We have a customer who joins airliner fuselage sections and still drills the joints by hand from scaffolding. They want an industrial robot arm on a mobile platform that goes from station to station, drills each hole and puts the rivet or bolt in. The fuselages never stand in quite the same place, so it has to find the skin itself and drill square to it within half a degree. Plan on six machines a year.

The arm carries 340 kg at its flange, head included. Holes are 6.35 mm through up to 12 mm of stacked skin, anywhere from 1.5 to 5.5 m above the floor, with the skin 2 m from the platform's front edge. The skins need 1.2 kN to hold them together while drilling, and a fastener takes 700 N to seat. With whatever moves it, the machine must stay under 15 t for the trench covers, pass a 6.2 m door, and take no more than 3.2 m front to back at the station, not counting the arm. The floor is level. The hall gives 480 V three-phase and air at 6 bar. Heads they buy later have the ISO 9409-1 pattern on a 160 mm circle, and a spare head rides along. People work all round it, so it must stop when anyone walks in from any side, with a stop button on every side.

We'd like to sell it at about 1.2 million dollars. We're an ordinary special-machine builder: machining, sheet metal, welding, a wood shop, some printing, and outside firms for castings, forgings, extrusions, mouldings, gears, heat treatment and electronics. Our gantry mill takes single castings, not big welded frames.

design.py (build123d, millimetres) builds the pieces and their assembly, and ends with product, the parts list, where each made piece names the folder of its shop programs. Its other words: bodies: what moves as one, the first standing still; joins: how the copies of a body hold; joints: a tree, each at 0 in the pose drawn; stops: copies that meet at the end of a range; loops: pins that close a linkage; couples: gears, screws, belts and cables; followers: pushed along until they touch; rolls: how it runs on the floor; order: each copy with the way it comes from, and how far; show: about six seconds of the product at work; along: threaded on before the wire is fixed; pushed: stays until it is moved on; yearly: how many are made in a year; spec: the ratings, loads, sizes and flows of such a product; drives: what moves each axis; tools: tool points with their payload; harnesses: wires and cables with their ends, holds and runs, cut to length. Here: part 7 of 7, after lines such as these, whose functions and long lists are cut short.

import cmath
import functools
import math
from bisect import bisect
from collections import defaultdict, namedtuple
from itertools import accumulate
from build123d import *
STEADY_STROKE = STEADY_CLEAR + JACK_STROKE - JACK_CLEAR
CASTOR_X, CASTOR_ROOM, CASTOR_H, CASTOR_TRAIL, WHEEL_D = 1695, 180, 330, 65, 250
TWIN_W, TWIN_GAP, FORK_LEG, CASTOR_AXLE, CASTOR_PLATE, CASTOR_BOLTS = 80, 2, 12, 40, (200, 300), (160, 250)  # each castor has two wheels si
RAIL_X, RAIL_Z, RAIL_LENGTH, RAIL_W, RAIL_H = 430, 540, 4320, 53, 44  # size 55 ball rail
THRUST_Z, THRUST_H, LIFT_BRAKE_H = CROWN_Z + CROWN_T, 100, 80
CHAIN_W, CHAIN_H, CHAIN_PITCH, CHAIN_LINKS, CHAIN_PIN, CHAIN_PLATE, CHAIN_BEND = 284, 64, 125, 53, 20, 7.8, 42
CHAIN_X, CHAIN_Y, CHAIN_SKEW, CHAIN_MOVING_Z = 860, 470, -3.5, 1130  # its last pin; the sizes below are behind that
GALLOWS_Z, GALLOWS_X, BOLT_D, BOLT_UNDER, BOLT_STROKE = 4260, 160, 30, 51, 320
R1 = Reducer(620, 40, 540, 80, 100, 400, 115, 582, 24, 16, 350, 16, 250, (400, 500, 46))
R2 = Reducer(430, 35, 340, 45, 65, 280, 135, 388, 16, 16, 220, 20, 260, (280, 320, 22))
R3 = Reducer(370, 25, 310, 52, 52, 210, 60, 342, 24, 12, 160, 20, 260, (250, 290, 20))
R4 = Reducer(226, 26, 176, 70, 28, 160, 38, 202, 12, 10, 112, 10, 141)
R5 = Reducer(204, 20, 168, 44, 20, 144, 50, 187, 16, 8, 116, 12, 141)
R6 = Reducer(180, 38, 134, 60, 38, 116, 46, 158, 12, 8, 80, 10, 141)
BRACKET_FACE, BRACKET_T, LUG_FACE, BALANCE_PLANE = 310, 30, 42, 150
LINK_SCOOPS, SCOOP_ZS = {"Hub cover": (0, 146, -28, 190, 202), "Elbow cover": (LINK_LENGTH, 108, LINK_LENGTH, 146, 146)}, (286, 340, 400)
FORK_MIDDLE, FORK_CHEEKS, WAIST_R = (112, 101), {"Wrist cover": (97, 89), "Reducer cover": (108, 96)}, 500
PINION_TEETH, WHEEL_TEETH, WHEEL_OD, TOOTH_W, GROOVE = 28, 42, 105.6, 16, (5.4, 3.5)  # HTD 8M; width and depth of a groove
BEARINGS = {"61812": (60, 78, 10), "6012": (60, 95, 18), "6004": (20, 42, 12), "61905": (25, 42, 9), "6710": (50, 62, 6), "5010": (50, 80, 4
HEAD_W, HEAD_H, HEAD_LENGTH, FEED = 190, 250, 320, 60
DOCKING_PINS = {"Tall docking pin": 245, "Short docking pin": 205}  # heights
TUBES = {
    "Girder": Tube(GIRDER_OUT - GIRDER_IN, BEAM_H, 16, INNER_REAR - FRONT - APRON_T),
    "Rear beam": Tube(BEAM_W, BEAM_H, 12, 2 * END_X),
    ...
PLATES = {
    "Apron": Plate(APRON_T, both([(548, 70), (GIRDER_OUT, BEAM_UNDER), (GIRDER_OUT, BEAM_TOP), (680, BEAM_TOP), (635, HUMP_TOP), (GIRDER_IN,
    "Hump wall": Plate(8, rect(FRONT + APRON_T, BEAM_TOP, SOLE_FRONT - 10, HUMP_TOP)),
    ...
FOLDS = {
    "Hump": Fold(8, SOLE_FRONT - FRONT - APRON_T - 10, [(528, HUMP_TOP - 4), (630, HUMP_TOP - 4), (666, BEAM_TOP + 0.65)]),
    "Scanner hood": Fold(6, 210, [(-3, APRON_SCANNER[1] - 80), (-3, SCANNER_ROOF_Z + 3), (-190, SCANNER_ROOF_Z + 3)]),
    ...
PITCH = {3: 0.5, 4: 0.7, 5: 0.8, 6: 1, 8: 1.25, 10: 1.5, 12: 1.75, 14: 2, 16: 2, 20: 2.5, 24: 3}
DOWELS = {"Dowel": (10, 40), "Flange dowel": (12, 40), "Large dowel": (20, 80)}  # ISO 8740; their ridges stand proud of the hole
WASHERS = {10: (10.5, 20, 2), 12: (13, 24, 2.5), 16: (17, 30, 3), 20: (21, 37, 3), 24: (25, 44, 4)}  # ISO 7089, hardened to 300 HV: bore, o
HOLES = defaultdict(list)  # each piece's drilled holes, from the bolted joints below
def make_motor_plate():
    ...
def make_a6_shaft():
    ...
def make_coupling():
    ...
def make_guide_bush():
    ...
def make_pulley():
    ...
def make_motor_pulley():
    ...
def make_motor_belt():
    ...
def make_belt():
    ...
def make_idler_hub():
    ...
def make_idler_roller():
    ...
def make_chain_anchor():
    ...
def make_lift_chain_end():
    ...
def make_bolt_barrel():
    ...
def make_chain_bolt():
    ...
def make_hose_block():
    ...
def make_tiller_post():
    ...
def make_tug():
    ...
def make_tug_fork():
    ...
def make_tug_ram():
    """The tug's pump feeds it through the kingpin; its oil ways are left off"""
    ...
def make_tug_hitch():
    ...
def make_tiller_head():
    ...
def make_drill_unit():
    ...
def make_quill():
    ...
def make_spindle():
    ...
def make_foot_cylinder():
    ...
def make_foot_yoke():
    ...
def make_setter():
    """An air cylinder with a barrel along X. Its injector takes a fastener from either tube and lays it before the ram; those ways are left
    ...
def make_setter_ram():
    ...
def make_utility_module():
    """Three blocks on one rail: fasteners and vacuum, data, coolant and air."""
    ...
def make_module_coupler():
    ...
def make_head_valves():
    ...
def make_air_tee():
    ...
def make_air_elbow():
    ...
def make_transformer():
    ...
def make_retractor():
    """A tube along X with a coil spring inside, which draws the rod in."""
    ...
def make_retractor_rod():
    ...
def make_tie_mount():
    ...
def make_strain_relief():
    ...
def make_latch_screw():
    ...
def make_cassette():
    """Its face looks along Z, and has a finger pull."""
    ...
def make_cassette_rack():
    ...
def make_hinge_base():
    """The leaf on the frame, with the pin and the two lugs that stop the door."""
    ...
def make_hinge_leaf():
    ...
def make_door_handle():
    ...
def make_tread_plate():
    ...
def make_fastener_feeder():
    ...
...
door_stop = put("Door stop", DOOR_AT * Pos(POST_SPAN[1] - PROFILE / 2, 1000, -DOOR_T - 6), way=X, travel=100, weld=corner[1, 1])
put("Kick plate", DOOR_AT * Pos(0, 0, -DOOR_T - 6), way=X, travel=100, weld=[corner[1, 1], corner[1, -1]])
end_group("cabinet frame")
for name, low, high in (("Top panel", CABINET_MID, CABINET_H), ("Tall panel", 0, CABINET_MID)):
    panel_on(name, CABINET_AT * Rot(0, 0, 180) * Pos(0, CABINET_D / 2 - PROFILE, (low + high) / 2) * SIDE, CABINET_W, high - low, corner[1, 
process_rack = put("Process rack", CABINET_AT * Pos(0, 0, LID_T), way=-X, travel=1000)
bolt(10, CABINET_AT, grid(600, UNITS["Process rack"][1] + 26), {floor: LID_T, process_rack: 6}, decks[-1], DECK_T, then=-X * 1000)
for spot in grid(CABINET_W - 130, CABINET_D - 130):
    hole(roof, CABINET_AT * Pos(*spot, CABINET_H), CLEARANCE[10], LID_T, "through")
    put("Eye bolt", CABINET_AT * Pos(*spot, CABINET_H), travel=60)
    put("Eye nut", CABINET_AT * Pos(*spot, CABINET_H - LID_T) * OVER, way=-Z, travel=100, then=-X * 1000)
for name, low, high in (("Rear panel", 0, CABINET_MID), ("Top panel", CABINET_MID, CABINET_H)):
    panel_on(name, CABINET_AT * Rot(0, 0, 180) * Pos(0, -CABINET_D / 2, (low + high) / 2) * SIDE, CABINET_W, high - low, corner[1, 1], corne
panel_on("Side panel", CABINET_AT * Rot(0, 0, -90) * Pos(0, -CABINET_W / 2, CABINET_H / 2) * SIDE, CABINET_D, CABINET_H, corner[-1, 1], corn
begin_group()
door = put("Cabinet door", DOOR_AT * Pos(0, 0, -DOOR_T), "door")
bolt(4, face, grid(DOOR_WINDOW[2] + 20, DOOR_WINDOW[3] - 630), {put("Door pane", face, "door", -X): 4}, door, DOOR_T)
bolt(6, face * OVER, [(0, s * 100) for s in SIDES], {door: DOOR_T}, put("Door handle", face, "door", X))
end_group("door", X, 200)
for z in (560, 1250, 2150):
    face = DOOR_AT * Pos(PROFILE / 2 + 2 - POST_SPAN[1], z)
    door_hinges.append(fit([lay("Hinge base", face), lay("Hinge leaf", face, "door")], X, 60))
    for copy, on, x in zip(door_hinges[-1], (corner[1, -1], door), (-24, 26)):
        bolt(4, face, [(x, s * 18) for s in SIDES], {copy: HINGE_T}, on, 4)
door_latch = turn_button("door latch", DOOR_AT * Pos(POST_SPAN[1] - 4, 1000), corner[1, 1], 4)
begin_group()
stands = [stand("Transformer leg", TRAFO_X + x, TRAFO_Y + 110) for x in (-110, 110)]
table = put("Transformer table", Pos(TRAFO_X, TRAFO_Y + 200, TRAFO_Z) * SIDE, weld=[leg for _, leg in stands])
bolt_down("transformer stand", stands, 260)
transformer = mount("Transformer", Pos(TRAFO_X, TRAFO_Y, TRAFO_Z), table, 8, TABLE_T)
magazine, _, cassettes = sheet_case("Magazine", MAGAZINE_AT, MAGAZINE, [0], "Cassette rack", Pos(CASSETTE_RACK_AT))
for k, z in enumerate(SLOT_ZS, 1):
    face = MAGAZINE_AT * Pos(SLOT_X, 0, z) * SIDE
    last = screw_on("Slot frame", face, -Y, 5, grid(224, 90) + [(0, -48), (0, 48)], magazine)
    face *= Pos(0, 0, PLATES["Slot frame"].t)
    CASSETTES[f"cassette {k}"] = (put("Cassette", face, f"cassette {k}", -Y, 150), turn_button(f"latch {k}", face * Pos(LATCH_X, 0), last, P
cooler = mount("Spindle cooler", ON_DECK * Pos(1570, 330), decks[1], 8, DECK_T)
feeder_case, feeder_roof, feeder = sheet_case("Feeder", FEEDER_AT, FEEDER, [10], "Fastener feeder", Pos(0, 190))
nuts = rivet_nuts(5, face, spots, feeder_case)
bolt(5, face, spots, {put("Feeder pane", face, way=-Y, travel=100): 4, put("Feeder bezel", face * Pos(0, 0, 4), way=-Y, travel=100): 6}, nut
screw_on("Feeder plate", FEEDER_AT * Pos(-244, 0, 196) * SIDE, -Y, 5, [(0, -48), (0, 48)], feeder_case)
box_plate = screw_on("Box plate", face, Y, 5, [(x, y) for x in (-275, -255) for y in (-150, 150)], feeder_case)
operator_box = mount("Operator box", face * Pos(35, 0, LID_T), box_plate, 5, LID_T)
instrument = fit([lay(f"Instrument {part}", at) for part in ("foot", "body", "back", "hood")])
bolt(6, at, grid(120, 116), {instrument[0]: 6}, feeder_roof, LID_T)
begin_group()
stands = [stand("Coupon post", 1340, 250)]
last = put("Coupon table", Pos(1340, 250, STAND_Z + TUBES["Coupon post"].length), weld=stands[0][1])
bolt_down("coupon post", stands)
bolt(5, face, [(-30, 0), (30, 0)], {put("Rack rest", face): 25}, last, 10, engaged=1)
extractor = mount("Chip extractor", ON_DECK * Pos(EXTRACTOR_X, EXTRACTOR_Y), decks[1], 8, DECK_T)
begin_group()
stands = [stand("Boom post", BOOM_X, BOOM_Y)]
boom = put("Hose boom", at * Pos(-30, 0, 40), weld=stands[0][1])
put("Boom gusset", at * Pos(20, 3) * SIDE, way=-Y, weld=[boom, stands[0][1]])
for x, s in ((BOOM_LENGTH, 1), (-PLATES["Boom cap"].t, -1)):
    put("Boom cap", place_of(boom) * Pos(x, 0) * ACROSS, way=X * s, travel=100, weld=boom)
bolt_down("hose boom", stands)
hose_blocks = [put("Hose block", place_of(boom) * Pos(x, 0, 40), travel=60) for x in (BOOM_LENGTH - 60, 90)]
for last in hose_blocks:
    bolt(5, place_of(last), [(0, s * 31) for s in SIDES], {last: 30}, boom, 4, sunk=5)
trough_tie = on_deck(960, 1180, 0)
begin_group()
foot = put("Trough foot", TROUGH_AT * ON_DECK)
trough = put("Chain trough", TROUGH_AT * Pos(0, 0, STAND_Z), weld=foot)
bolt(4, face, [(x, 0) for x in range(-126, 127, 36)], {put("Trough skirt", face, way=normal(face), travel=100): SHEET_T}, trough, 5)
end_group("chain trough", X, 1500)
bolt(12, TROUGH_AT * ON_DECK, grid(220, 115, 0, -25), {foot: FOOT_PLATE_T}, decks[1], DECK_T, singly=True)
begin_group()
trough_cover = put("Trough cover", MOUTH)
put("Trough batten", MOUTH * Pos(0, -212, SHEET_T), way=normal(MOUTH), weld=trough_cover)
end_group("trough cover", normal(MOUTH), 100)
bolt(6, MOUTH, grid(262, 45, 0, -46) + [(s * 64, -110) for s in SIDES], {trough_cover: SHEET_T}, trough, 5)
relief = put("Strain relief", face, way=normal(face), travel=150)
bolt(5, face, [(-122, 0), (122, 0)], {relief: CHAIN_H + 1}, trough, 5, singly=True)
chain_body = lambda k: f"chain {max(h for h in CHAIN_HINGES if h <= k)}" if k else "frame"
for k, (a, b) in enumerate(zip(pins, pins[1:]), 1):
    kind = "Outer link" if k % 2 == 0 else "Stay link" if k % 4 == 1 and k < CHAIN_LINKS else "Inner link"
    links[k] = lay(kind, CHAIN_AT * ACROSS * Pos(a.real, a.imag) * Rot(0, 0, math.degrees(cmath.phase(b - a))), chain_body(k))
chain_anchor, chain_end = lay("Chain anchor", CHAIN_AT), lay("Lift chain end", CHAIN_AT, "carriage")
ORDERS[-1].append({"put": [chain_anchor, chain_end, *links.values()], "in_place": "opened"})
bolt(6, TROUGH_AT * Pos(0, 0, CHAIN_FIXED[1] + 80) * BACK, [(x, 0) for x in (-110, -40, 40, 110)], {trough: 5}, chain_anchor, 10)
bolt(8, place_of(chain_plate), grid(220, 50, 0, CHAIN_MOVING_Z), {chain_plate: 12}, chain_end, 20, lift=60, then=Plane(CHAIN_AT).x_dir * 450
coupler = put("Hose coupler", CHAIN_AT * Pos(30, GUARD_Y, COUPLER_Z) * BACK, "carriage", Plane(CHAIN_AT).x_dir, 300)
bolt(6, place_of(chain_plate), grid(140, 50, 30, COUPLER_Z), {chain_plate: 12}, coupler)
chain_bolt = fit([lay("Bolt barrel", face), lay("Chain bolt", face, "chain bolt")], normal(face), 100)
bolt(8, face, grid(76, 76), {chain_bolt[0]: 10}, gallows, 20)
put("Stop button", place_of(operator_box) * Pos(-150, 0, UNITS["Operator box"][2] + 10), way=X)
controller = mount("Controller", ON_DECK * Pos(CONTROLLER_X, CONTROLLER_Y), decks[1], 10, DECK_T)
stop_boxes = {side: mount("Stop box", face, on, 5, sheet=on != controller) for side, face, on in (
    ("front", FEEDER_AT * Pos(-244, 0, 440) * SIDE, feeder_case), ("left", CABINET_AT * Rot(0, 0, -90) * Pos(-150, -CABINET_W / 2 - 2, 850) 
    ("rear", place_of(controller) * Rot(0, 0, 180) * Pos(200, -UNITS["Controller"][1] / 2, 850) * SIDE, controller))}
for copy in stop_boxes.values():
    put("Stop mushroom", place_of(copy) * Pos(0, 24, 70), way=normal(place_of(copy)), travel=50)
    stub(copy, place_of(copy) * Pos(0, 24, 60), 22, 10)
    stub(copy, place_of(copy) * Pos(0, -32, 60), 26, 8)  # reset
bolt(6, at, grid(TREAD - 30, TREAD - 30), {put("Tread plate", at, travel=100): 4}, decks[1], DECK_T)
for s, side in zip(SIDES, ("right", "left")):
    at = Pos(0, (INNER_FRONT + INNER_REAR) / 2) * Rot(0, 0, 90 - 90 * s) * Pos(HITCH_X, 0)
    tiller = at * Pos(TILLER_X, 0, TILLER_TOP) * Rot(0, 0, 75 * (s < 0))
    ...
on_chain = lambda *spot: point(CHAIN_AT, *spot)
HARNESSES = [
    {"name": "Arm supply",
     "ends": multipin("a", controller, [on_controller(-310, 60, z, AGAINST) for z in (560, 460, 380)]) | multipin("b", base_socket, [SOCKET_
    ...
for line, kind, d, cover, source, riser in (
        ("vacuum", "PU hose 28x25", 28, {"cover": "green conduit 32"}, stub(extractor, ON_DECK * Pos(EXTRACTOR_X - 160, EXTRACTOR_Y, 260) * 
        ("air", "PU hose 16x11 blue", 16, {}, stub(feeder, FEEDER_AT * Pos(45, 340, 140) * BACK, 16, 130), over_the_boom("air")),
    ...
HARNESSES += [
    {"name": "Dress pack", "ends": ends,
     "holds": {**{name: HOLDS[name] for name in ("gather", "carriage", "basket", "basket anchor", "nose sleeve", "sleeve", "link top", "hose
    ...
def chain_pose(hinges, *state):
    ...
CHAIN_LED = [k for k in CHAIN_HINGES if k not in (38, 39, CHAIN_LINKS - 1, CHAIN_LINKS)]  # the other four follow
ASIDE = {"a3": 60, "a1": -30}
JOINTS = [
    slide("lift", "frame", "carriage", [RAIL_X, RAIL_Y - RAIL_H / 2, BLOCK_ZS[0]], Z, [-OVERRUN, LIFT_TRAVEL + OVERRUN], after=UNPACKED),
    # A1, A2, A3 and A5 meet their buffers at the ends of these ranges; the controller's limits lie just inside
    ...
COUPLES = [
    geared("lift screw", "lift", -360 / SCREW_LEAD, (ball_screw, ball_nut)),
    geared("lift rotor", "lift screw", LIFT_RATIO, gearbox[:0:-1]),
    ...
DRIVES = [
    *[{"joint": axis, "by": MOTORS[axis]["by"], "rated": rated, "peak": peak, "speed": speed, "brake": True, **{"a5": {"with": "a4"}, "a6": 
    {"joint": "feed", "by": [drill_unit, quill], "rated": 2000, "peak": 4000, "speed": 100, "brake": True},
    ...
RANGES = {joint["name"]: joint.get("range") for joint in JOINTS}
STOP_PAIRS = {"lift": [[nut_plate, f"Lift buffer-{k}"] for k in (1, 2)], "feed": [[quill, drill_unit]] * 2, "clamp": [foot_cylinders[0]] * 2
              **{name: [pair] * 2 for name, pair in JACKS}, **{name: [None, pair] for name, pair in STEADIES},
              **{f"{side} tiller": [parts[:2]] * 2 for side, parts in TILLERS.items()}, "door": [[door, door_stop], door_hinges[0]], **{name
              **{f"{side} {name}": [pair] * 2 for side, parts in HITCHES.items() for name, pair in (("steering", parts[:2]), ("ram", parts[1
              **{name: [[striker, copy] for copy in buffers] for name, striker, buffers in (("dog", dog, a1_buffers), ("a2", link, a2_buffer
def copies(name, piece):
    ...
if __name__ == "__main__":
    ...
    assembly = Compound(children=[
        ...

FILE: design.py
        *copies("Bearing 6004 inner", make_bearing_6004_inner()),  # Bearing 6004 inner
        *copies("Bearing 6004 outer", make_bearing_6004_outer()),  # Bearing 6004 outer
        *copies("Bearing retainer", make_bearing_retainer()),  # Bearing retainer
        *copies("Screw M4x12", screw(4, 12)),  # Screw M4x12
        *copies("Pulley", make_pulley()),  # Pulley
        *copies("Set screw M5x10", screw(5, 10, "ISO4026")),  # Set screw M5x10
        *copies("Belt", make_belt()),  # Belt
        *copies("Idler hub", make_idler_hub()),  # Idler hub
        *copies("Idler roller", make_idler_roller()),  # Idler roller
        *copies("Screw M8x50", screw(8, 50)),  # Screw M8x50
        *copies("Reducer cover", make_reducer_cover()),  # Reducer cover
        *copies("Screw M5x20", screw(5, 20)),  # Screw M5x20
        *copies("Wrist cover", make_wrist_cover()),  # Wrist cover
        *copies("A5 wheel", make_a5_wheel()),  # A5 wheel
        *copies("A5 tube", make_a5_tube()),  # A5 tube
        *copies("Bearing 61812 inner", make_bearing_61812_inner()),  # Bearing 61812 inner
        *copies("Bearing 61812 outer", make_bearing_61812_outer()),  # Bearing 61812 outer
        *copies("Bearing 6710 inner", make_bearing_6710_inner()),  # Bearing 6710 inner
        *copies("Bearing 6710 outer", make_bearing_6710_outer()),  # Bearing 6710 outer
        *copies("A4 wheel", make_a4_wheel()),  # A4 wheel
        *copies("A4 tube", make_a4_tube()),  # A4 tube
        *copies("Motor plate", make_motor_plate()),  # Motor plate
        *copies("Wrist stator", make_wrist_stator()),  # Wrist stator
        *copies("Wrist brake", make_wrist_brake()),  # Wrist brake
        *copies("Wrist resolver", make_wrist_resolver()),  # Wrist resolver
        *copies("Wrist rotor", make_wrist_rotor()),  # Wrist rotor
        *copies("Motor pulley", make_motor_pulley()),  # Motor pulley
        *copies("Motor belt", make_motor_belt()),  # Motor belt
        *copies("Coupling", make_coupling()),  # Coupling
        *copies("A6 shaft", make_a6_shaft()),  # A6 shaft
        *copies("Set screw M5x6", screw(5, 6, "ISO4026")),  # Set screw M5x6
        *copies("Guide bush", make_guide_bush()),  # Guide bush
        *copies("Bearing 61905 inner", make_bearing_61905_inner()),  # Bearing 61905 inner
        *copies("Bearing 61905 outer", make_bearing_61905_outer()),  # Bearing 61905 outer
        *copies("Tool flange", make_tool_flange()),  # Tool flange
        *copies("Head beam", make_head_beam()),  # Head beam
        *copies("Head hanger", make_head_hanger()),  # Head hanger
        *copies("Head rib", make_head_rib()),  # Head rib
        *copies("Hanger cheek", make_hanger_cheek()),  # Hanger cheek
        *copies("Hose bracket", make_hose_bracket()),  # Hose bracket
        *copies("Centring plug", make_centring_plug()),  # Centring plug
        *copies("Changer master", make_changer_master()),  # Changer master
        *copies("Changer tool", make_changer_tool()),  # Changer tool
        *copies("Head back", make_head_back()),  # Head back
        *copies("Combi screw M12x40", combi_screw(12, 40, "ISO4762")),  # Combi screw M12x40
        *copies("Head front", make_head_front()),  # Head front
        *copies("Foot cylinder", make_foot_cylinder()),  # Foot cylinder
        *copies("Foot yoke", make_foot_yoke()),  # Foot yoke
        *copies("Air tee", make_air_tee()),  # Air tee
        *copies("Air elbow", make_air_elbow()),  # Air elbow
        *copies("Drill unit", make_drill_unit()),  # Drill unit
        *copies("Quill", make_quill()),  # Quill
        *copies("Spindle", make_spindle()),  # Spindle
        *copies("Foot plate", make_foot_plate()),  # Foot plate
        *copies("Force sensor", make_force_sensor()),  # Force sensor
        *copies("Nose", make_nose()),  # Nose
        *copies("Screw M6x40", screw(6, 40)),  # Screw M6x40
        *copies("Nose pad", make_nose_pad()),  # Nose pad
        *copies("Head side", make_head_side()),  # Head side
        *copies("Hose union", make_hose_union()),  # Hose union
        *copies("Camera", make_camera()),  # Camera
        *copies("Setter", make_setter()),  # Setter
        *copies("Setter ram", make_setter_ram()),  # Setter ram
        *copies("Head valves", make_head_valves()),  # Head valves
        *copies("Utility module", make_utility_module()),  # Utility module
        *copies("Module coupler", make_module_coupler()),  # Module coupler
        *copies("Dress plate", make_dress_plate()),  # Dress plate
        *copies("Valve block", make_valve_block()),  # Valve block
        *copies("Harness anchor", make_harness_anchor()),  # Harness anchor
        *copies("Harness clamp", make_harness_clamp()),  # Harness clamp
        *copies("Conduit clamp", make_conduit_clamp()),  # Conduit clamp
        *copies("Hose clamp", make_hose_clamp()),  # Hose clamp
        *copies("Sleeve clamp", make_sleeve_clamp()),  # Sleeve clamp
        *copies("Nose arm", make_nose_arm()),  # Nose arm
        *copies("Sleeve holder", make_sleeve_holder()),  # Sleeve holder
        *copies("Forearm saddle", make_forearm_saddle()),  # Forearm saddle
        *copies("Retractor", make_retractor()),  # Retractor
        *copies("Retractor rod", make_retractor_rod()),  # Retractor rod
        *copies("Grommet", make_grommet()),  # Grommet
        *copies("Converter gasket", make_converter_gasket()),  # Converter gasket
        *copies("Converter lid", make_converter_lid()),  # Converter lid
        *copies("Combi bolt M24x90", combi_screw(24, 90, "ISO4017")),  # Combi bolt M24x90
        *copies("Base socket", make_base_socket()),  # Base socket
        *copies("Mains clamp", make_mains_clamp()),  # Mains clamp
        *copies("Rack rail", make_rack_rail()),  # Rack rail
        *copies("Rack sill", make_rack_sill()),  # Rack sill
        *copies("Rack post", make_rack_post()),  # Rack post
        *copies("Rack head", make_rack_head()),  # Rack head
        *copies("Rack rung", make_rack_rung()),  # Rack rung
        *copies("Rack cap", make_rack_cap()),  # Rack cap
        *copies("Rack purlin", make_rack_purlin()),  # Rack purlin
        *copies("Rack diagonal", make_rack_diagonal()),  # Rack diagonal
        *copies("Rack leg", make_rack_leg()),  # Rack leg
        *copies("Rack foot", make_rack_foot()),  # Rack foot
        *copies("Rack brace", make_rack_brace()),  # Rack brace
        *copies("Rack bracket", make_rack_bracket()),  # Rack bracket
        *copies("Rack rest", make_rack_rest()),  # Rack rest
        *copies("Screw M5x30", screw(5, 30)),  # Screw M5x30
        *copies("Set screw M12x40", screw(12, 40, "ISO4026")),  # Set screw M12x40
        *copies("Tall docking pin", make_tall_docking_pin()),  # Tall docking pin
        *copies("Short docking pin", make_short_docking_pin()),  # Short docking pin
        *copies("Cabinet floor", make_cabinet_floor()),  # Cabinet floor
        *copies("Latch post", make_latch_post()),  # Latch post
        *copies("Hinge jamb", make_hinge_jamb()),  # Hinge jamb
        *copies("Cabinet jamb", make_cabinet_jamb()),  # Cabinet jamb

        *copies("Cabinet post", make_cabinet_post()),  # Cabinet post
        *copies("Cabinet rail", make_cabinet_rail()),  # Cabinet rail
        *copies("Cabinet rung", make_cabinet_rung()),  # Cabinet rung
        *copies("Cabinet roof", make_cabinet_roof()),  # Cabinet roof
        *copies("Door stop", make_door_stop()),  # Door stop
        *copies("Kick plate", make_kick_plate()),  # Kick plate
        *copies("Top panel", make_top_panel()),  # Top panel
        *copies("Tall panel", make_tall_panel()),  # Tall panel
        *copies("Process rack", make_process_rack()),  # Process rack
        *copies("Eye bolt", make_eye_bolt()),  # Eye bolt
        *copies("Eye nut", make_eye_nut()),  # Eye nut
        *copies("Rear panel", make_rear_panel()),  # Rear panel
        *copies("Side panel", make_side_panel()),  # Side panel
        *copies("Cabinet door", make_cabinet_door()),  # Cabinet door
        *copies("Door pane", make_door_pane()),  # Door pane
        *copies("Door handle", make_door_handle()),  # Door handle
        *copies("Hinge base", make_hinge_base()),  # Hinge base
        *copies("Hinge leaf", make_hinge_leaf()),  # Hinge leaf
        *copies("Latch washer", make_latch_washer()),  # Latch washer
        *copies("Slot latch", make_slot_latch()),  # Slot latch
        *copies("Latch screw", make_latch_screw()),  # Latch screw
        *copies("Stand foot", make_stand_foot()),  # Stand foot
        *copies("Transformer leg", make_transformer_leg()),  # Transformer leg
        *copies("Transformer table", make_transformer_table()),  # Transformer table
        *copies("Transformer", make_transformer()),  # Transformer
        *copies("Magazine leg", make_magazine_leg()),  # Magazine leg
        *copies("Magazine floor", make_magazine_floor()),  # Magazine floor
        *copies("Magazine case", make_magazine_case()),  # Magazine case
        *copies("Magazine roof", make_magazine_roof()),  # Magazine roof
        *copies("Cassette rack", make_cassette_rack()),  # Cassette rack
        *copies("Rivet nut M5", make_rivet_nut_m5()),  # Rivet nut M5
        *copies("Magazine door", make_magazine_door()),  # Magazine door
        *copies("Slot frame", make_slot_frame()),  # Slot frame
        *copies("Cassette", make_cassette()),  # Cassette
        *copies("Spindle cooler", make_spindle_cooler()),  # Spindle cooler
        *copies("Feeder leg", make_feeder_leg()),  # Feeder leg
        *copies("Feeder floor", make_feeder_floor()),  # Feeder floor
        *copies("Feeder case", make_feeder_case()),  # Feeder case
        *copies("Feeder roof", make_feeder_roof()),  # Feeder roof
        *copies("Fastener feeder", make_fastener_feeder()),  # Fastener feeder
        *copies("Feeder door", make_feeder_door()),  # Feeder door
        *copies("Feeder pane", make_feeder_pane()),  # Feeder pane
        *copies("Feeder bezel", make_feeder_bezel()),  # Feeder bezel
        *copies("Feeder plate", make_feeder_plate()),  # Feeder plate
        *copies("Box plate", make_box_plate()),  # Box plate
        *copies("Operator box", make_operator_box()),  # Operator box
        *copies("Instrument foot", make_instrument_foot()),  # Instrument foot
        *copies("Instrument body", make_instrument_body()),  # Instrument body
        *copies("Instrument back", make_instrument_back()),  # Instrument back
        *copies("Instrument hood", make_instrument_hood()),  # Instrument hood
        *copies("Coupon post", make_coupon_post()),  # Coupon post
        *copies("Coupon table", make_coupon_table()),  # Coupon table
        *copies("Chip extractor", make_chip_extractor()),  # Chip extractor
        *copies("Boom post", make_boom_post()),  # Boom post
        *copies("Hose boom", make_hose_boom()),  # Hose boom
        *copies("Boom gusset", make_boom_gusset()),  # Boom gusset
        *copies("Boom cap", make_boom_cap()),  # Boom cap
        *copies("Hose block", make_hose_block()),  # Hose block
        *copies("Tie mount", make_tie_mount()),  # Tie mount
        *copies("Trough foot", make_trough_foot()),  # Trough foot
        *copies("Chain trough", make_chain_trough()),  # Chain trough
        *copies("Trough skirt", make_trough_skirt()),  # Trough skirt
        *copies("Trough cover", make_trough_cover()),  # Trough cover
        *copies("Trough batten", make_trough_batten()),  # Trough batten
        *copies("Strain relief", make_strain_relief()),  # Strain relief
        *copies("Screw M5x70", screw(5, 70)),  # Screw M5x70
        *copies("Stay link", make_stay_link()),  # Stay link
        *copies("Outer link", make_outer_link()),  # Outer link
        *copies("Inner link", make_inner_link()),  # Inner link
        *copies("Chain anchor", make_chain_anchor()),  # Chain anchor
        *copies("Lift chain end", make_lift_chain_end()),  # Lift chain end
        *copies("Hose coupler", make_hose_coupler()),  # Hose coupler
        *copies("Bolt barrel", make_bolt_barrel()),  # Bolt barrel
        *copies("Chain bolt", make_chain_bolt()),  # Chain bolt
        *copies("Stop button", make_stop_button()),  # Stop button
        *copies("Controller", make_controller()),  # Controller
        *copies("Stop box", make_stop_box()),  # Stop box
        *copies("Stop mushroom", make_stop_mushroom()),  # Stop mushroom
        *copies("Tread plate", make_tread_plate()),  # Tread plate
        *copies("Tug wheel", make_tug_wheel()),  # Tug wheel
        *copies("Tug fork", make_tug_fork()),  # Tug fork
        *copies("Tug roller", make_tug_roller()),  # Tug roller
        *copies("Tiller post", make_tiller_post()),  # Tiller post
        *copies("Tiller head", make_tiller_head()),  # Tiller head
        *copies("Tiller button", make_tiller_button()),  # Tiller button
        *copies("Tug", make_tug()),  # Tug
        *copies("Tug hitch", make_tug_hitch()),  # Tug hitch
        *copies("Tug ram", make_tug_ram()),  # Tug ram
    ])


# ================================================================ what each piece is
def threads(name):
    return [{"male": False, "d": h.tap, "pitch": PITCH[h.tap], "from": h.at, "to": xyz(Vector(h.at) + Vector(h.along) * h.tap_depth)} for h in HOLES[name] if h.tap] + AXIAL_THREADS.get(name, [])


def axial(male, d, pitch, z0, z1):
    return {"male": male, "d": d, "pitch": pitch, "from": [0, 0, z0], "to": [0, 0, z1]}


def made(material, finish, *names):
    return {name: {"folder": name.lower().replace(" ", "_"), "material": material, "finish": finish, "threads": threads(name)} for name in names}


def bought(what, finish, kilograms, **more):
    return {name: {"bought": what, "finish": finish, "grams": round(kg * 1000), "threads": threads(name), **more} for name, kg in kilograms.items()}


AXIAL_THREADS = {"Ball screw": [axial(True, 60, 2, THRUST_Z + 65, THRUST_Z + 92)], "Lock nut": [axial(False, 60, 2, 0, 24)],
                 "Steady screw": [axial(True, 36, 4, -410, 110 + STEADY_STROKE)], "Steady nut": [axial(False, 36, 4, 0, 110)], "Board pillar": [axial(True, 3, 0.5, 0, -6), axial(False, 3, 0.5, 12, 5)], "Accumulator": [axial(True, 24, 3, 0, -20)], "Oil plug": [axial(True, 16, 2, 0, -12)], "Hose union": [axial(True, 24, 3, 0, -12)], "Eye bolt": [axial(True, 10, 1.5, 0, -17)],
                 "Shoulder screw": [axial(True, 20, 2.5, 0, -27)], "Latch screw": [axial(True, 5, 0.8, 0, -9)], **{name: [axial(True, 8, 1.25, 0, -6)] for name in ("Air tee", "Air elbow")}}
WHITE, ORANGE, BLACK, GREY = "#eef0f2 paint", "#e8600e paint", "#17181a paint", "#a9aeb0 paint"
LARGE_MOTOR, WRIST_MOTOR = "AC servomotor 400 V 8 kW 48 N m with brake and resolver", "AC servomotor 400 V 14 N m with brake and resolver"
BALANCE, BEVELS, TUG = "hydropneumatic counterbalance cylinder 80/40 x 300, rated 250 bar, two accumulators", "twin spiral bevel gearbox 1:1", "pedestrian electric tug 15 t, 24 V 2 kW gear motor, with its battery and hydraulic weight-transfer coupling"
REDUCER_LIMITS = {R1: (22000, 44000), R2: (22000, 44000), R3: (17500, 35000), R4: (3000, 6000), R5: (2500, 5000), R6: (1500, 3000)}  # N m: starting and stopping, momentary
REDUCERS = {f"A{k}": f"{'right-angle ' * (r is R6)}cycloidal reducer size {r.flange}, {r.ratio}:1, {start} N m to start and stop, {most} N m momentary, with {'spiral bevel input stage, ' * (r is R6)}main bearings and seals"
            for k, (r, (start, most)) in enumerate(REDUCER_LIMITS.items(), 1)}
PIECES = {
    **made("structural steel S355", WHITE, *TUBES, *PLATES),
    **made("mild steel S235", WHITE, *FOLDS),
    **made("mild steel S235", GREY, "Chain trough", "Trough cover", "Trough batten", "Trough skirt"),
    **made("structural steel S355", GREY, "Boom post", "Hose boom", "Boom gusset", "Boom cap"),
    **made("structural steel S355", "#b3200f paint", "Keel"),
    **made("mild steel S235", BLACK, "Tow flange", "Tow stub", "Tow post", "Tow arm", "Basket band", "Basket hoop", "Basket bar", "Basket foot", "Basket mount", "Rack rest", "Nose arm", "Forearm saddle", "Harness anchor"),
    **made("mild steel S235", "blackened steel", "Bearing retainer"),
    **made("acetal (POM)", "white plastic", "Glide liner"),
    **made("aluminium 6061-T6", WHITE, *DOCKING_PINS),
    **made("steel C45", "steel", "Guide bush", "Thrust ring"),
    **made("structural steel S355", BLACK, "Stop dog"),
    **made("steel C45", "blackened steel", "Rail seat", "Base seat"),
    **made("structural steel S355", ORANGE, "Balance bracket", "Throat cover"),
    **made("structural steel S355", GREY, "Head beam", "Head rib", "Head hanger", "Hanger cheek", "Hose bracket"),
    **made("aluminium 6061-T6", "aluminium", "Cabinet post", "Cabinet jamb", "Cabinet rail", "Cabinet rung", "Cabinet floor", "Cabinet roof", "Cabinet door", "Hinge jamb", "Latch post", "Door stop", "Kick plate", "Feeder bezel", "Feeder plate", "Nose"),
    **made("aluminium 5052-H32", "#bfd4ee paint", "Tall panel", "Rear panel", "Top panel", "Side panel"),
    **made("aluminium 6061-T6", BLACK, "Dress plate", "Converter box", "Converter lid", "Head back", "Head front", "Head side", "Foot plate"),
    **made("aluminium 6061-T6", ORANGE, "Motor plate", "A4 housing"),
    **made("aluminium A356", ORANGE, "Forearm housing", "Extension", *FORK_CHEEKS, *LINK_SCOOPS),
    **made("ductile iron", ORANGE, "Carousel", "Link arm", "Wrist body", "Swivel housing"),
    **made("ductile iron", BLACK, "Base"),
    **made("alloy steel 42CrMo4", "steel", "A4 wheel", "A5 wheel", "Coupling", "Cross shaft", "Tool flange", "Centring plug", "A4 tube", "A5 tube", "A6 shaft", "Wrist trunnion"),
    **made("alloy steel 42CrMo4", "blackened steel", "Trunnion pin", "Horn pin", "Thrust housing"),
    **made("acetal (POM)", "black plastic", "Slot frame", "Slot latch"),
    **made("acrylic", "clear", "Door pane", "Feeder pane"),
    **made("rubber NBR", "black rubber", "Cover gasket", "Converter gasket", "Hump pad"),
    **made("FR4", "green plastic", "Converter board"),
    **bought(LARGE_MOTOR, BLACK, {"Large stator": 24, "Large brake": 5, "Large resolver": 2}),
    **bought(LARGE_MOTOR, "steel", {"Large rotor": 11}),
    **bought(WRIST_MOTOR, BLACK, {"Wrist stator": 8, "Wrist brake": 2, "Wrist resolver": 1}),
    **bought(WRIST_MOTOR, "steel", {"Wrist rotor": 3}),
    **bought(REDUCERS["A4"], "steel", {"A4 reducer carrier": 13, "A4 reducer input": 1}),
    **bought(REDUCERS["A4"], ORANGE, {"A4 reducer case": 6}),
    **bought(REDUCERS["A5"], "steel", {"A5 reducer case": 4.2, "A5 reducer carrier": 9.2, "A5 reducer input": 0.3}),
    **bought(REDUCERS["A6"], "blackened steel", {"A6 reducer case": 9, "A6 reducer carrier": 8.4, "A6 reducer shaft": 0.6, "A6 reducer input": 0.1}),
    **bought(BEVELS, "steel", {"Bevel case": 8, "Bevel output": 0.7, "A5 bevel input": 0.3, "A6 bevel input": 0.4}),
    **bought("timing pulley HTD 8M, 28 teeth, bore 20 with keyway and M5 tapped hole", "steel", {"Pulley": 0.55}),
    **bought("timing belt HTD 752-8M-20", "black rubber", {"Belt": 0.09}, material="rubber"),
    **bought(f"flanged timing pulley HTD 8M, {PINION_TEETH} teeth, bore 32 with keyway and M5 tapped hole", "steel", {"Motor pulley": 0.55}),
    **bought("carbon-cord timing belt HTD 584-8M-12", "black rubber", {"Motor belt": 0.04}, material="rubber"),
    **bought("shaft seal DIN 3760 AS 50x72x8", "black rubber", {"A3 input seal": 0.03}, material="rubber NBR"),
    **bought("shim ring DIN 988 50x62x2", "steel", {"Pivot spacer": 0.016}),
    **bought("shoulder screw ISO 7379 25 x 45, M20", "blackened steel", {"Shoulder screw": 0.35}),
    **bought("plain washer 25 x 44 x 4, hardened", "steel", {"Dog washer": 0.03}),
    **bought("polyurethane block buffer 80 x 50 x 45, 95 Shore A, on a steel base", "black plastic", {"Axis buffer": 0.35}),
    **bought("polyurethane stop buffer 25 x 20 on a steel base", "black plastic", {"Wrist buffer": 0.025}),
    **bought("eccentric tension roller 50 x 23 on a ball bearing", "steel", {"Idler hub": 0.2, "Idler roller": 0.22}),
    **bought("parallel key DIN 6885 A 6x6x16", "steel", {"Key": 0.004}),
    **bought(BALANCE, BLACK, {"Balance cylinder": 34, "Accumulator": 12, "Balance shroud": 4}),
    **bought(BALANCE, "chrome", {"Balance rod": 8}),
    **bought(f"ball guide rail size 55 x {RAIL_LENGTH}", "steel", {"Rail": 59}),
    **bought("ball guide block size 55, long and high", "steel", {"Rail block": 6}),
    **bought("ball screw 80 x 20 with flanged nut and safety nut", "steel", {"Ball screw": 175, "Ball nut": 12, "Safety nut": 3.8}),

    **bought("metal-filled epoxy chocking resin", "#6a6e70 plastic", {"Rail bedding": 0.42, "Block bedding": 0.11, "Base bedding": 0.13}, material="epoxy resin"),
    **bought("inductive safety limit switch 24 V, two channels", "#e9c400 plastic", {"Lift switch": 0.45}),
    **bought("emergency stop box, two channels", "#e9c400 plastic", {"Stop box": 0.35}),
    **bought("emergency stop box, two channels", "red plastic", {"Stop mushroom": 0.03}),
    **bought("spring-applied safety brake 24 V 400 N m, bore 40", BLACK, {"Lift brake": 21, "Lift brake hub": 2.5}),
    **bought("right-angle hypoid gearbox 7:1, hollow output 40", BLACK, {"Lift gearbox": 42, "Lift gearbox output": 9, "Lift gearbox input": 1.3}),
    **bought("flanged plain bearing, bore 50", "blackened steel", {"Foot bearing": 3}),
    **bought("precision lock nut M60 x 2", "blackened steel", {"Lock nut": 0.4}),
    **bought("polyurethane crane buffer 100 x 150 on a steel base", "black plastic", {"Lift buffer": 1}),
    **bought("energy chain 252 x 52, pitch 125, for reverse bends of R 175, with end brackets", "black plastic", {"Inner link": 0.21, "Outer link": 0.2, "Stay link": 0.52, "Chain anchor": 0.35, "Lift chain end": 1.5}, material="PA6-GF30"),
    **bought("long barrel bolt 30 x 320 with a ball detent at each end", "zinc steel", {"Bolt barrel": 4.8, "Chain bolt": 2.8}),
    **bought("clamp block for three hoses of 16", "black plastic", {"Hose block": 0.05}),
    **bought(f"heavy twin-wheel swivel castor {WHEEL_D} x 2 x {TWIN_W}, polyurethane on iron, 4 t", "#2a2a26 paint", {"Castor": 9, "Castor fork": 13, "Castor wheel": 17}),
    **bought("self-locking worm screw jack 100 kN", BLACK, {"Jack": 25, "Jack spindle": 14, "Jack cap": 2.5}),
    **bought("flanged levelling nut M36", BLACK, {"Steady nut": 3}),
    **bought("levelling spindle M36 with stop collar and handwheel", "blackened steel", {"Steady screw": 6.5}),
    **bought("levelling pad 140 with sleeve", BLACK, {"Foot pad": 4.2}),
    **bought(TUG, "#e9b000 paint", {"Tug": 437, "Tiller post": 8}),
    **bought(TUG, BLACK, {"Tug hitch": 11, "Tug ram": 10, "Tiller head": 2, "Tug wheel": 19, "Tug fork": 0.7, "Tug roller": 0.7}),
    **bought(TUG, "red plastic", {"Tiller button": 0.05}),
    **bought("pneumatic tool changer 230, 500 kg", "blackened steel", {"Changer master": 7, "Changer tool": 5}),
    **bought("servo drilling unit 3 kW with quill actuator, 60 stroke, and its drill", "steel", {"Drill unit": 28, "Quill": 5, "Spindle": 0.7}),
    **bought("vision camera 24 V with ring light", BLACK, {"Camera": 0.3}),
    **bought("guided pneumatic cylinder 40 x 25, spring return", "aluminium", {"Foot cylinder": 1.1, "Foot yoke": 0.9}),
    **bought("piezo ring sensor 24 V for force and two moments, 5 kN, preloaded by its through screws", "steel", {"Force sensor": 0.9}),
    **bought("polyurethane ring 44 x 28 x 5, 70 Shore A", "black rubber", {"Nose pad": 0.005}, material="rubber"),
    **bought("tool changer utility module: data, air, coolant, vacuum, fasteners", "#d0a020 paint", {"Utility module": 3.2}),
    **bought("tool changer utility module: data, air, coolant, vacuum, fasteners", "chrome", {"Module coupler": 0.05}),
    **bought("pneumatic cylinder 44 x 70 for setting fasteners, spring return, with injector for two feed tubes", "aluminium", {"Setter": 2.6, "Setter ram": 0.7}),
    **bought("valve terminal 24 V, 4 stations", "#3a3470 plastic", {"Head valves": 1}),
    **bought("valve terminal 24 V, 8 stations", GREY, {"Valve block": 2.5}),
    **bought("safety laser scanner 24 V", "#e9c400 plastic", {"Scanner": 2}),
    **bought("three-phase autotransformer 480/400 V 32 A in a louvred case, with lockable main switch and 25 A breaker", "#a5a48c paint", {"Transformer": 70}),
    **bought("robot controller 400 V: computer, nine servo drives, safety board, 24 V supply, main switch and fuses", "#202430 paint", {"Controller": 185}),
    **bought("process controller rack 400 V with PLC", GREY, {"Process rack": 210}),
    **bought("chip extractor 400 V 2.2 kW", "#1c2030 paint", {"Chip extractor": 70}),
    **bought("spindle cooler 400 V 0.6 kW", BLACK, {"Spindle cooler": 24}),
    **bought("pneumatic fastener feeder", GREY, {"Fastener feeder": 75}),
    **bought("fastener cassette rack, four slots", GREY, {"Cassette rack": 10}),
    **bought("fastener cassette 176 x 64, filled", "#8a7a60 plastic", {"Cassette": 1}),
    **bought("shoulder screw 6 x 12, M5, ground to length", "blackened steel", {"Latch screw": 0.008}),
    **bought("rubber washer 6 x 22 x 2", "black rubber", {"Latch washer": 0.001}, material="rubber NBR"),
    **bought("profile hinge 76 x 60 with stop", BLACK, {"Hinge base": 0.12, "Hinge leaf": 0.09}),
    **bought("bow handle 220, M6", "black plastic", {"Door handle": 0.09}),
    **bought("aluminium chequer tread panel 560 x 560 x 4", "#7c8084 paint", {"Tread plate": 3.7}),
    **bought("operator terminal box 24 V with stop button", GREY, {"Operator box": 18}),
    **bought("operator terminal box 24 V with stop button", "red plastic", {"Stop button": 0.03}),
    **bought("junction box with two sets of sockets: 18 x 40 A, 32 x 16 A and M23, and four for the dress pack", BLACK, {"Base socket": 6}),
    **bought("optical measuring instrument 24 V", "#34343f paint", {"Instrument foot": 2, "Instrument back": 2, "Instrument hood": 1}),
    **bought("optical measuring instrument 24 V", "#bcc4c2 paint", {"Instrument body": 6}),
    **bought("hexagon spacer M3 x 12, male and female", "brass", {"Board pillar": 0.002}),
    **{name: bought(f"grooved pin ISO 8740, {d} x {length}", "steel", {name: d * d * length * 6.2e-6})[name] for name, (d, length) in DOWELS.items()},
    **bought("magnetic oil plug M16 with sealing ring", "zinc steel", {"Oil plug": 0.03}),
    **bought("hose union M24 for a hose of 25", "aluminium", {"Hose union": 0.03}),
    **bought("push-in branch tee M8 for a hose of 6", "black plastic", {"Air tee": 0.015}),
    **bought("push-in elbow M8 for a hose of 6", "black plastic", {"Air elbow": 0.012}),
    **bought("eye bolt DIN 580 M10", "zinc steel", {"Eye bolt": 0.1}),
    **bought("ISO4032 M10", "zinc steel", {"Eye nut": 0.01}),
    **bought("knurled rivet nut M5, small head", "zinc steel", {"Rivet nut M5": 0.002}),
    **bought("bulkhead multi-coupling for six hoses", "aluminium", {"Hose coupler": 2}),
    **bought("conduit clamp NW 40", "black plastic", {"Conduit clamp": 0.12}),
    **bought("rubber-lined cable clamp 38", "black plastic", {"Harness clamp": 0.1}),
    **bought("cable bushing for a hole of 64", "black rubber", {"Inlet grommet": 0.11}, material="rubber"),
    **bought("steel strain relief clamp 16 to 18", "zinc steel", {"Mains clamp": 0.3}),
    **bought("spring retractor 300 stroke, 150 N, with clamp NW 40", WHITE, {"Retractor": 4.5, "Retractor rod": 1.2}),
    **bought("cable tie mount, screwed", "black plastic", {"Tie mount": 0.004}),
    **bought("conduit clamp NW 32", "black plastic", {"Hose clamp": 0.1}),
    **bought("conduit clamp NW 62", "#3fcf3a plastic", {"Sleeve clamp": 0.16}),
    **bought("conduit holder NW 62", "black plastic", {"Sleeve holder": 0.16}),
    **bought("strain relief clamp block for seven lines", "black plastic", {"Strain relief": 0.45}),
    **bought("cable grommet for a hole of 25", "black rubber", {"Grommet": 0.007}, material="rubber"),
    **bought("sealing plug for a hole of 9", "black rubber", {"Blanking plug": 0.001}, material="rubber"),
    **{name: {"bought": f"{'socket cap screw 12.9' if head == 'ISO4762' else 'hexagon bolt 10.9'} M{d} x {length} with captive hardened washer", "material": "steel",
              "finish": "blackened steel" if head == "ISO4762" else "zinc steel", "threads": [axial(True, d, PITCH[d], -WASHERS[d][2], -length)]} for name, (d, length, head) in COMBI_SCREWS.items()},
    **{name: {"bought": f"{head} M{d}x{length}", **({"finish": "blackened steel"} if head == "ISO4762" else {})} for name, (d, length, head) in FASTENERS.items()},
}
for name, (case, carrier, disc, main_bearing, gear) in {"A1": (68, 130, 35, 20, 0.8), "A2": (23, 62, 9, 3.2, 1), "A3": (14, 27, 9.5, 2.6, 2.7)}.items():
    PIECES |= bought(REDUCERS[name], "blackened steel", {f"{name} reducer case": case, f"{name} reducer carrier": carrier})
    PIECES |= bought(REDUCERS[name], "steel", {f"{name} reducer input": gear, f"{name} cycloid disc": disc, f"{name} main bearing": main_bearing})
    PIECES |= bought(REDUCERS[name], "black rubber", {f"{name} lip seal": 0.15, f"{name} O ring": 0.015}, material="rubber NBR")
BEARING_KINDS = {"Thrust": "axial angular-contact ball bearing", "61905": "61905-2RS ball bearing with O-rings against creep", "5010": "SL04 5010-PP sealed double-row roller bearing"}
for size, (d, big, width) in BEARINGS.items():
    kg = round((big**2 - d**2) * width * 2.2e-6, 3)
    PIECES |= bought(f"{BEARING_KINDS.get(size, size + '-2RS ball bearing')} {d} x {big} x {width}", "steel", {f"Bearing {size} inner": 0.8 * kg, f"Bearing {size} outer": 1.3 * kg})

product = {
    "name": "Fuselage drilling robot on a towed lift platform",
    "yearly": 6,
    "pieces": PIECES,
    "bodies": BODIES,
    "joins": JOINS,
    "joints": JOINTS,
    "couples": COUPLES,
    "drives": DRIVES,
    "loops": [{"between": ["balance rod", "link arm"], "at": point(HORN_AT, 0, 0, BALANCE_PLANE), "axis": [0, 1, 0]},
              *[{"between": [chain_body(CHAIN_LINKS), "carriage"], "at": on_chain(0, 0, CHAIN_MOVING_Z - z), "axis": xyz(normal(BOLT_AT), 6)} for z in (0, CHAIN_PITCH / 2)]],
    "stops": [{"joint": name, "at": at, "between": pair} for name, pairs in STOP_PAIRS.items() for at, pair in zip(RANGES[name], pairs) if pair],
    "followers": [{"joint": "dog", "between": [dog, carousel], "pushed": True}],
    "rolls": {"along": [1, 0, 0], "wheels": [[name, tyre] for name, tyre, _ in WHEELS]},
    "tools": [{"on": tool_flange, "at": point(HEAD_AT), "payload_kg": 340}],
    "harnesses": HARNESSES,
    "order": ORDERS[0],
    "show": [{"move": {"roll": 400, **ASIDE}, "seconds": 0.8},
             *[{"move": chain_pose(CHAIN_LED, k / 8) | {"lift": 0}, "seconds": 0.15, "steady": True} for k in range(1, 9)],
             {"move": {"chain bolt": BOLT_STROKE, "a2": 50, "a3": 55, "a5": -5}, "seconds": 0.8},
             *[{"move": chain_pose(CHAIN_LED, 1, 200 * k) | {"lift": 200 * k, "a1": ASIDE["a1"] - 20 * k}, "seconds": 0.45, "steady": True} for k in range(1, 4)],
             {"move": {"a2": 85, "a3": 70, "a4": 30, "a5": 15, "a6": 90}, "seconds": 1},
             {"move": {"clamp": 12}, "seconds": 0.2},
             {"move": {"feed": FEED, "spindle": 720}, "seconds": 0.5},
             {"move": {"feed": 0, "spindle": 1080}, "seconds": 0.4},
             {"move": {"clamp": 0}, "seconds": 0.2},
             {"move": {"a1": -91.93, "a2": 85.97, "a3": 65.57, "a4": 30.24, "a5": 18.71, "a6": 85.61}, "seconds": 0.4},
             {"move": {"setter": 60}, "seconds": 0.3},
             {"move": {"setter": 0}, "seconds": 0.2}],
    "spec": {"grams": 12_980_000, "volts": 400},  # 12 t, and two tugs of 490 kg
}
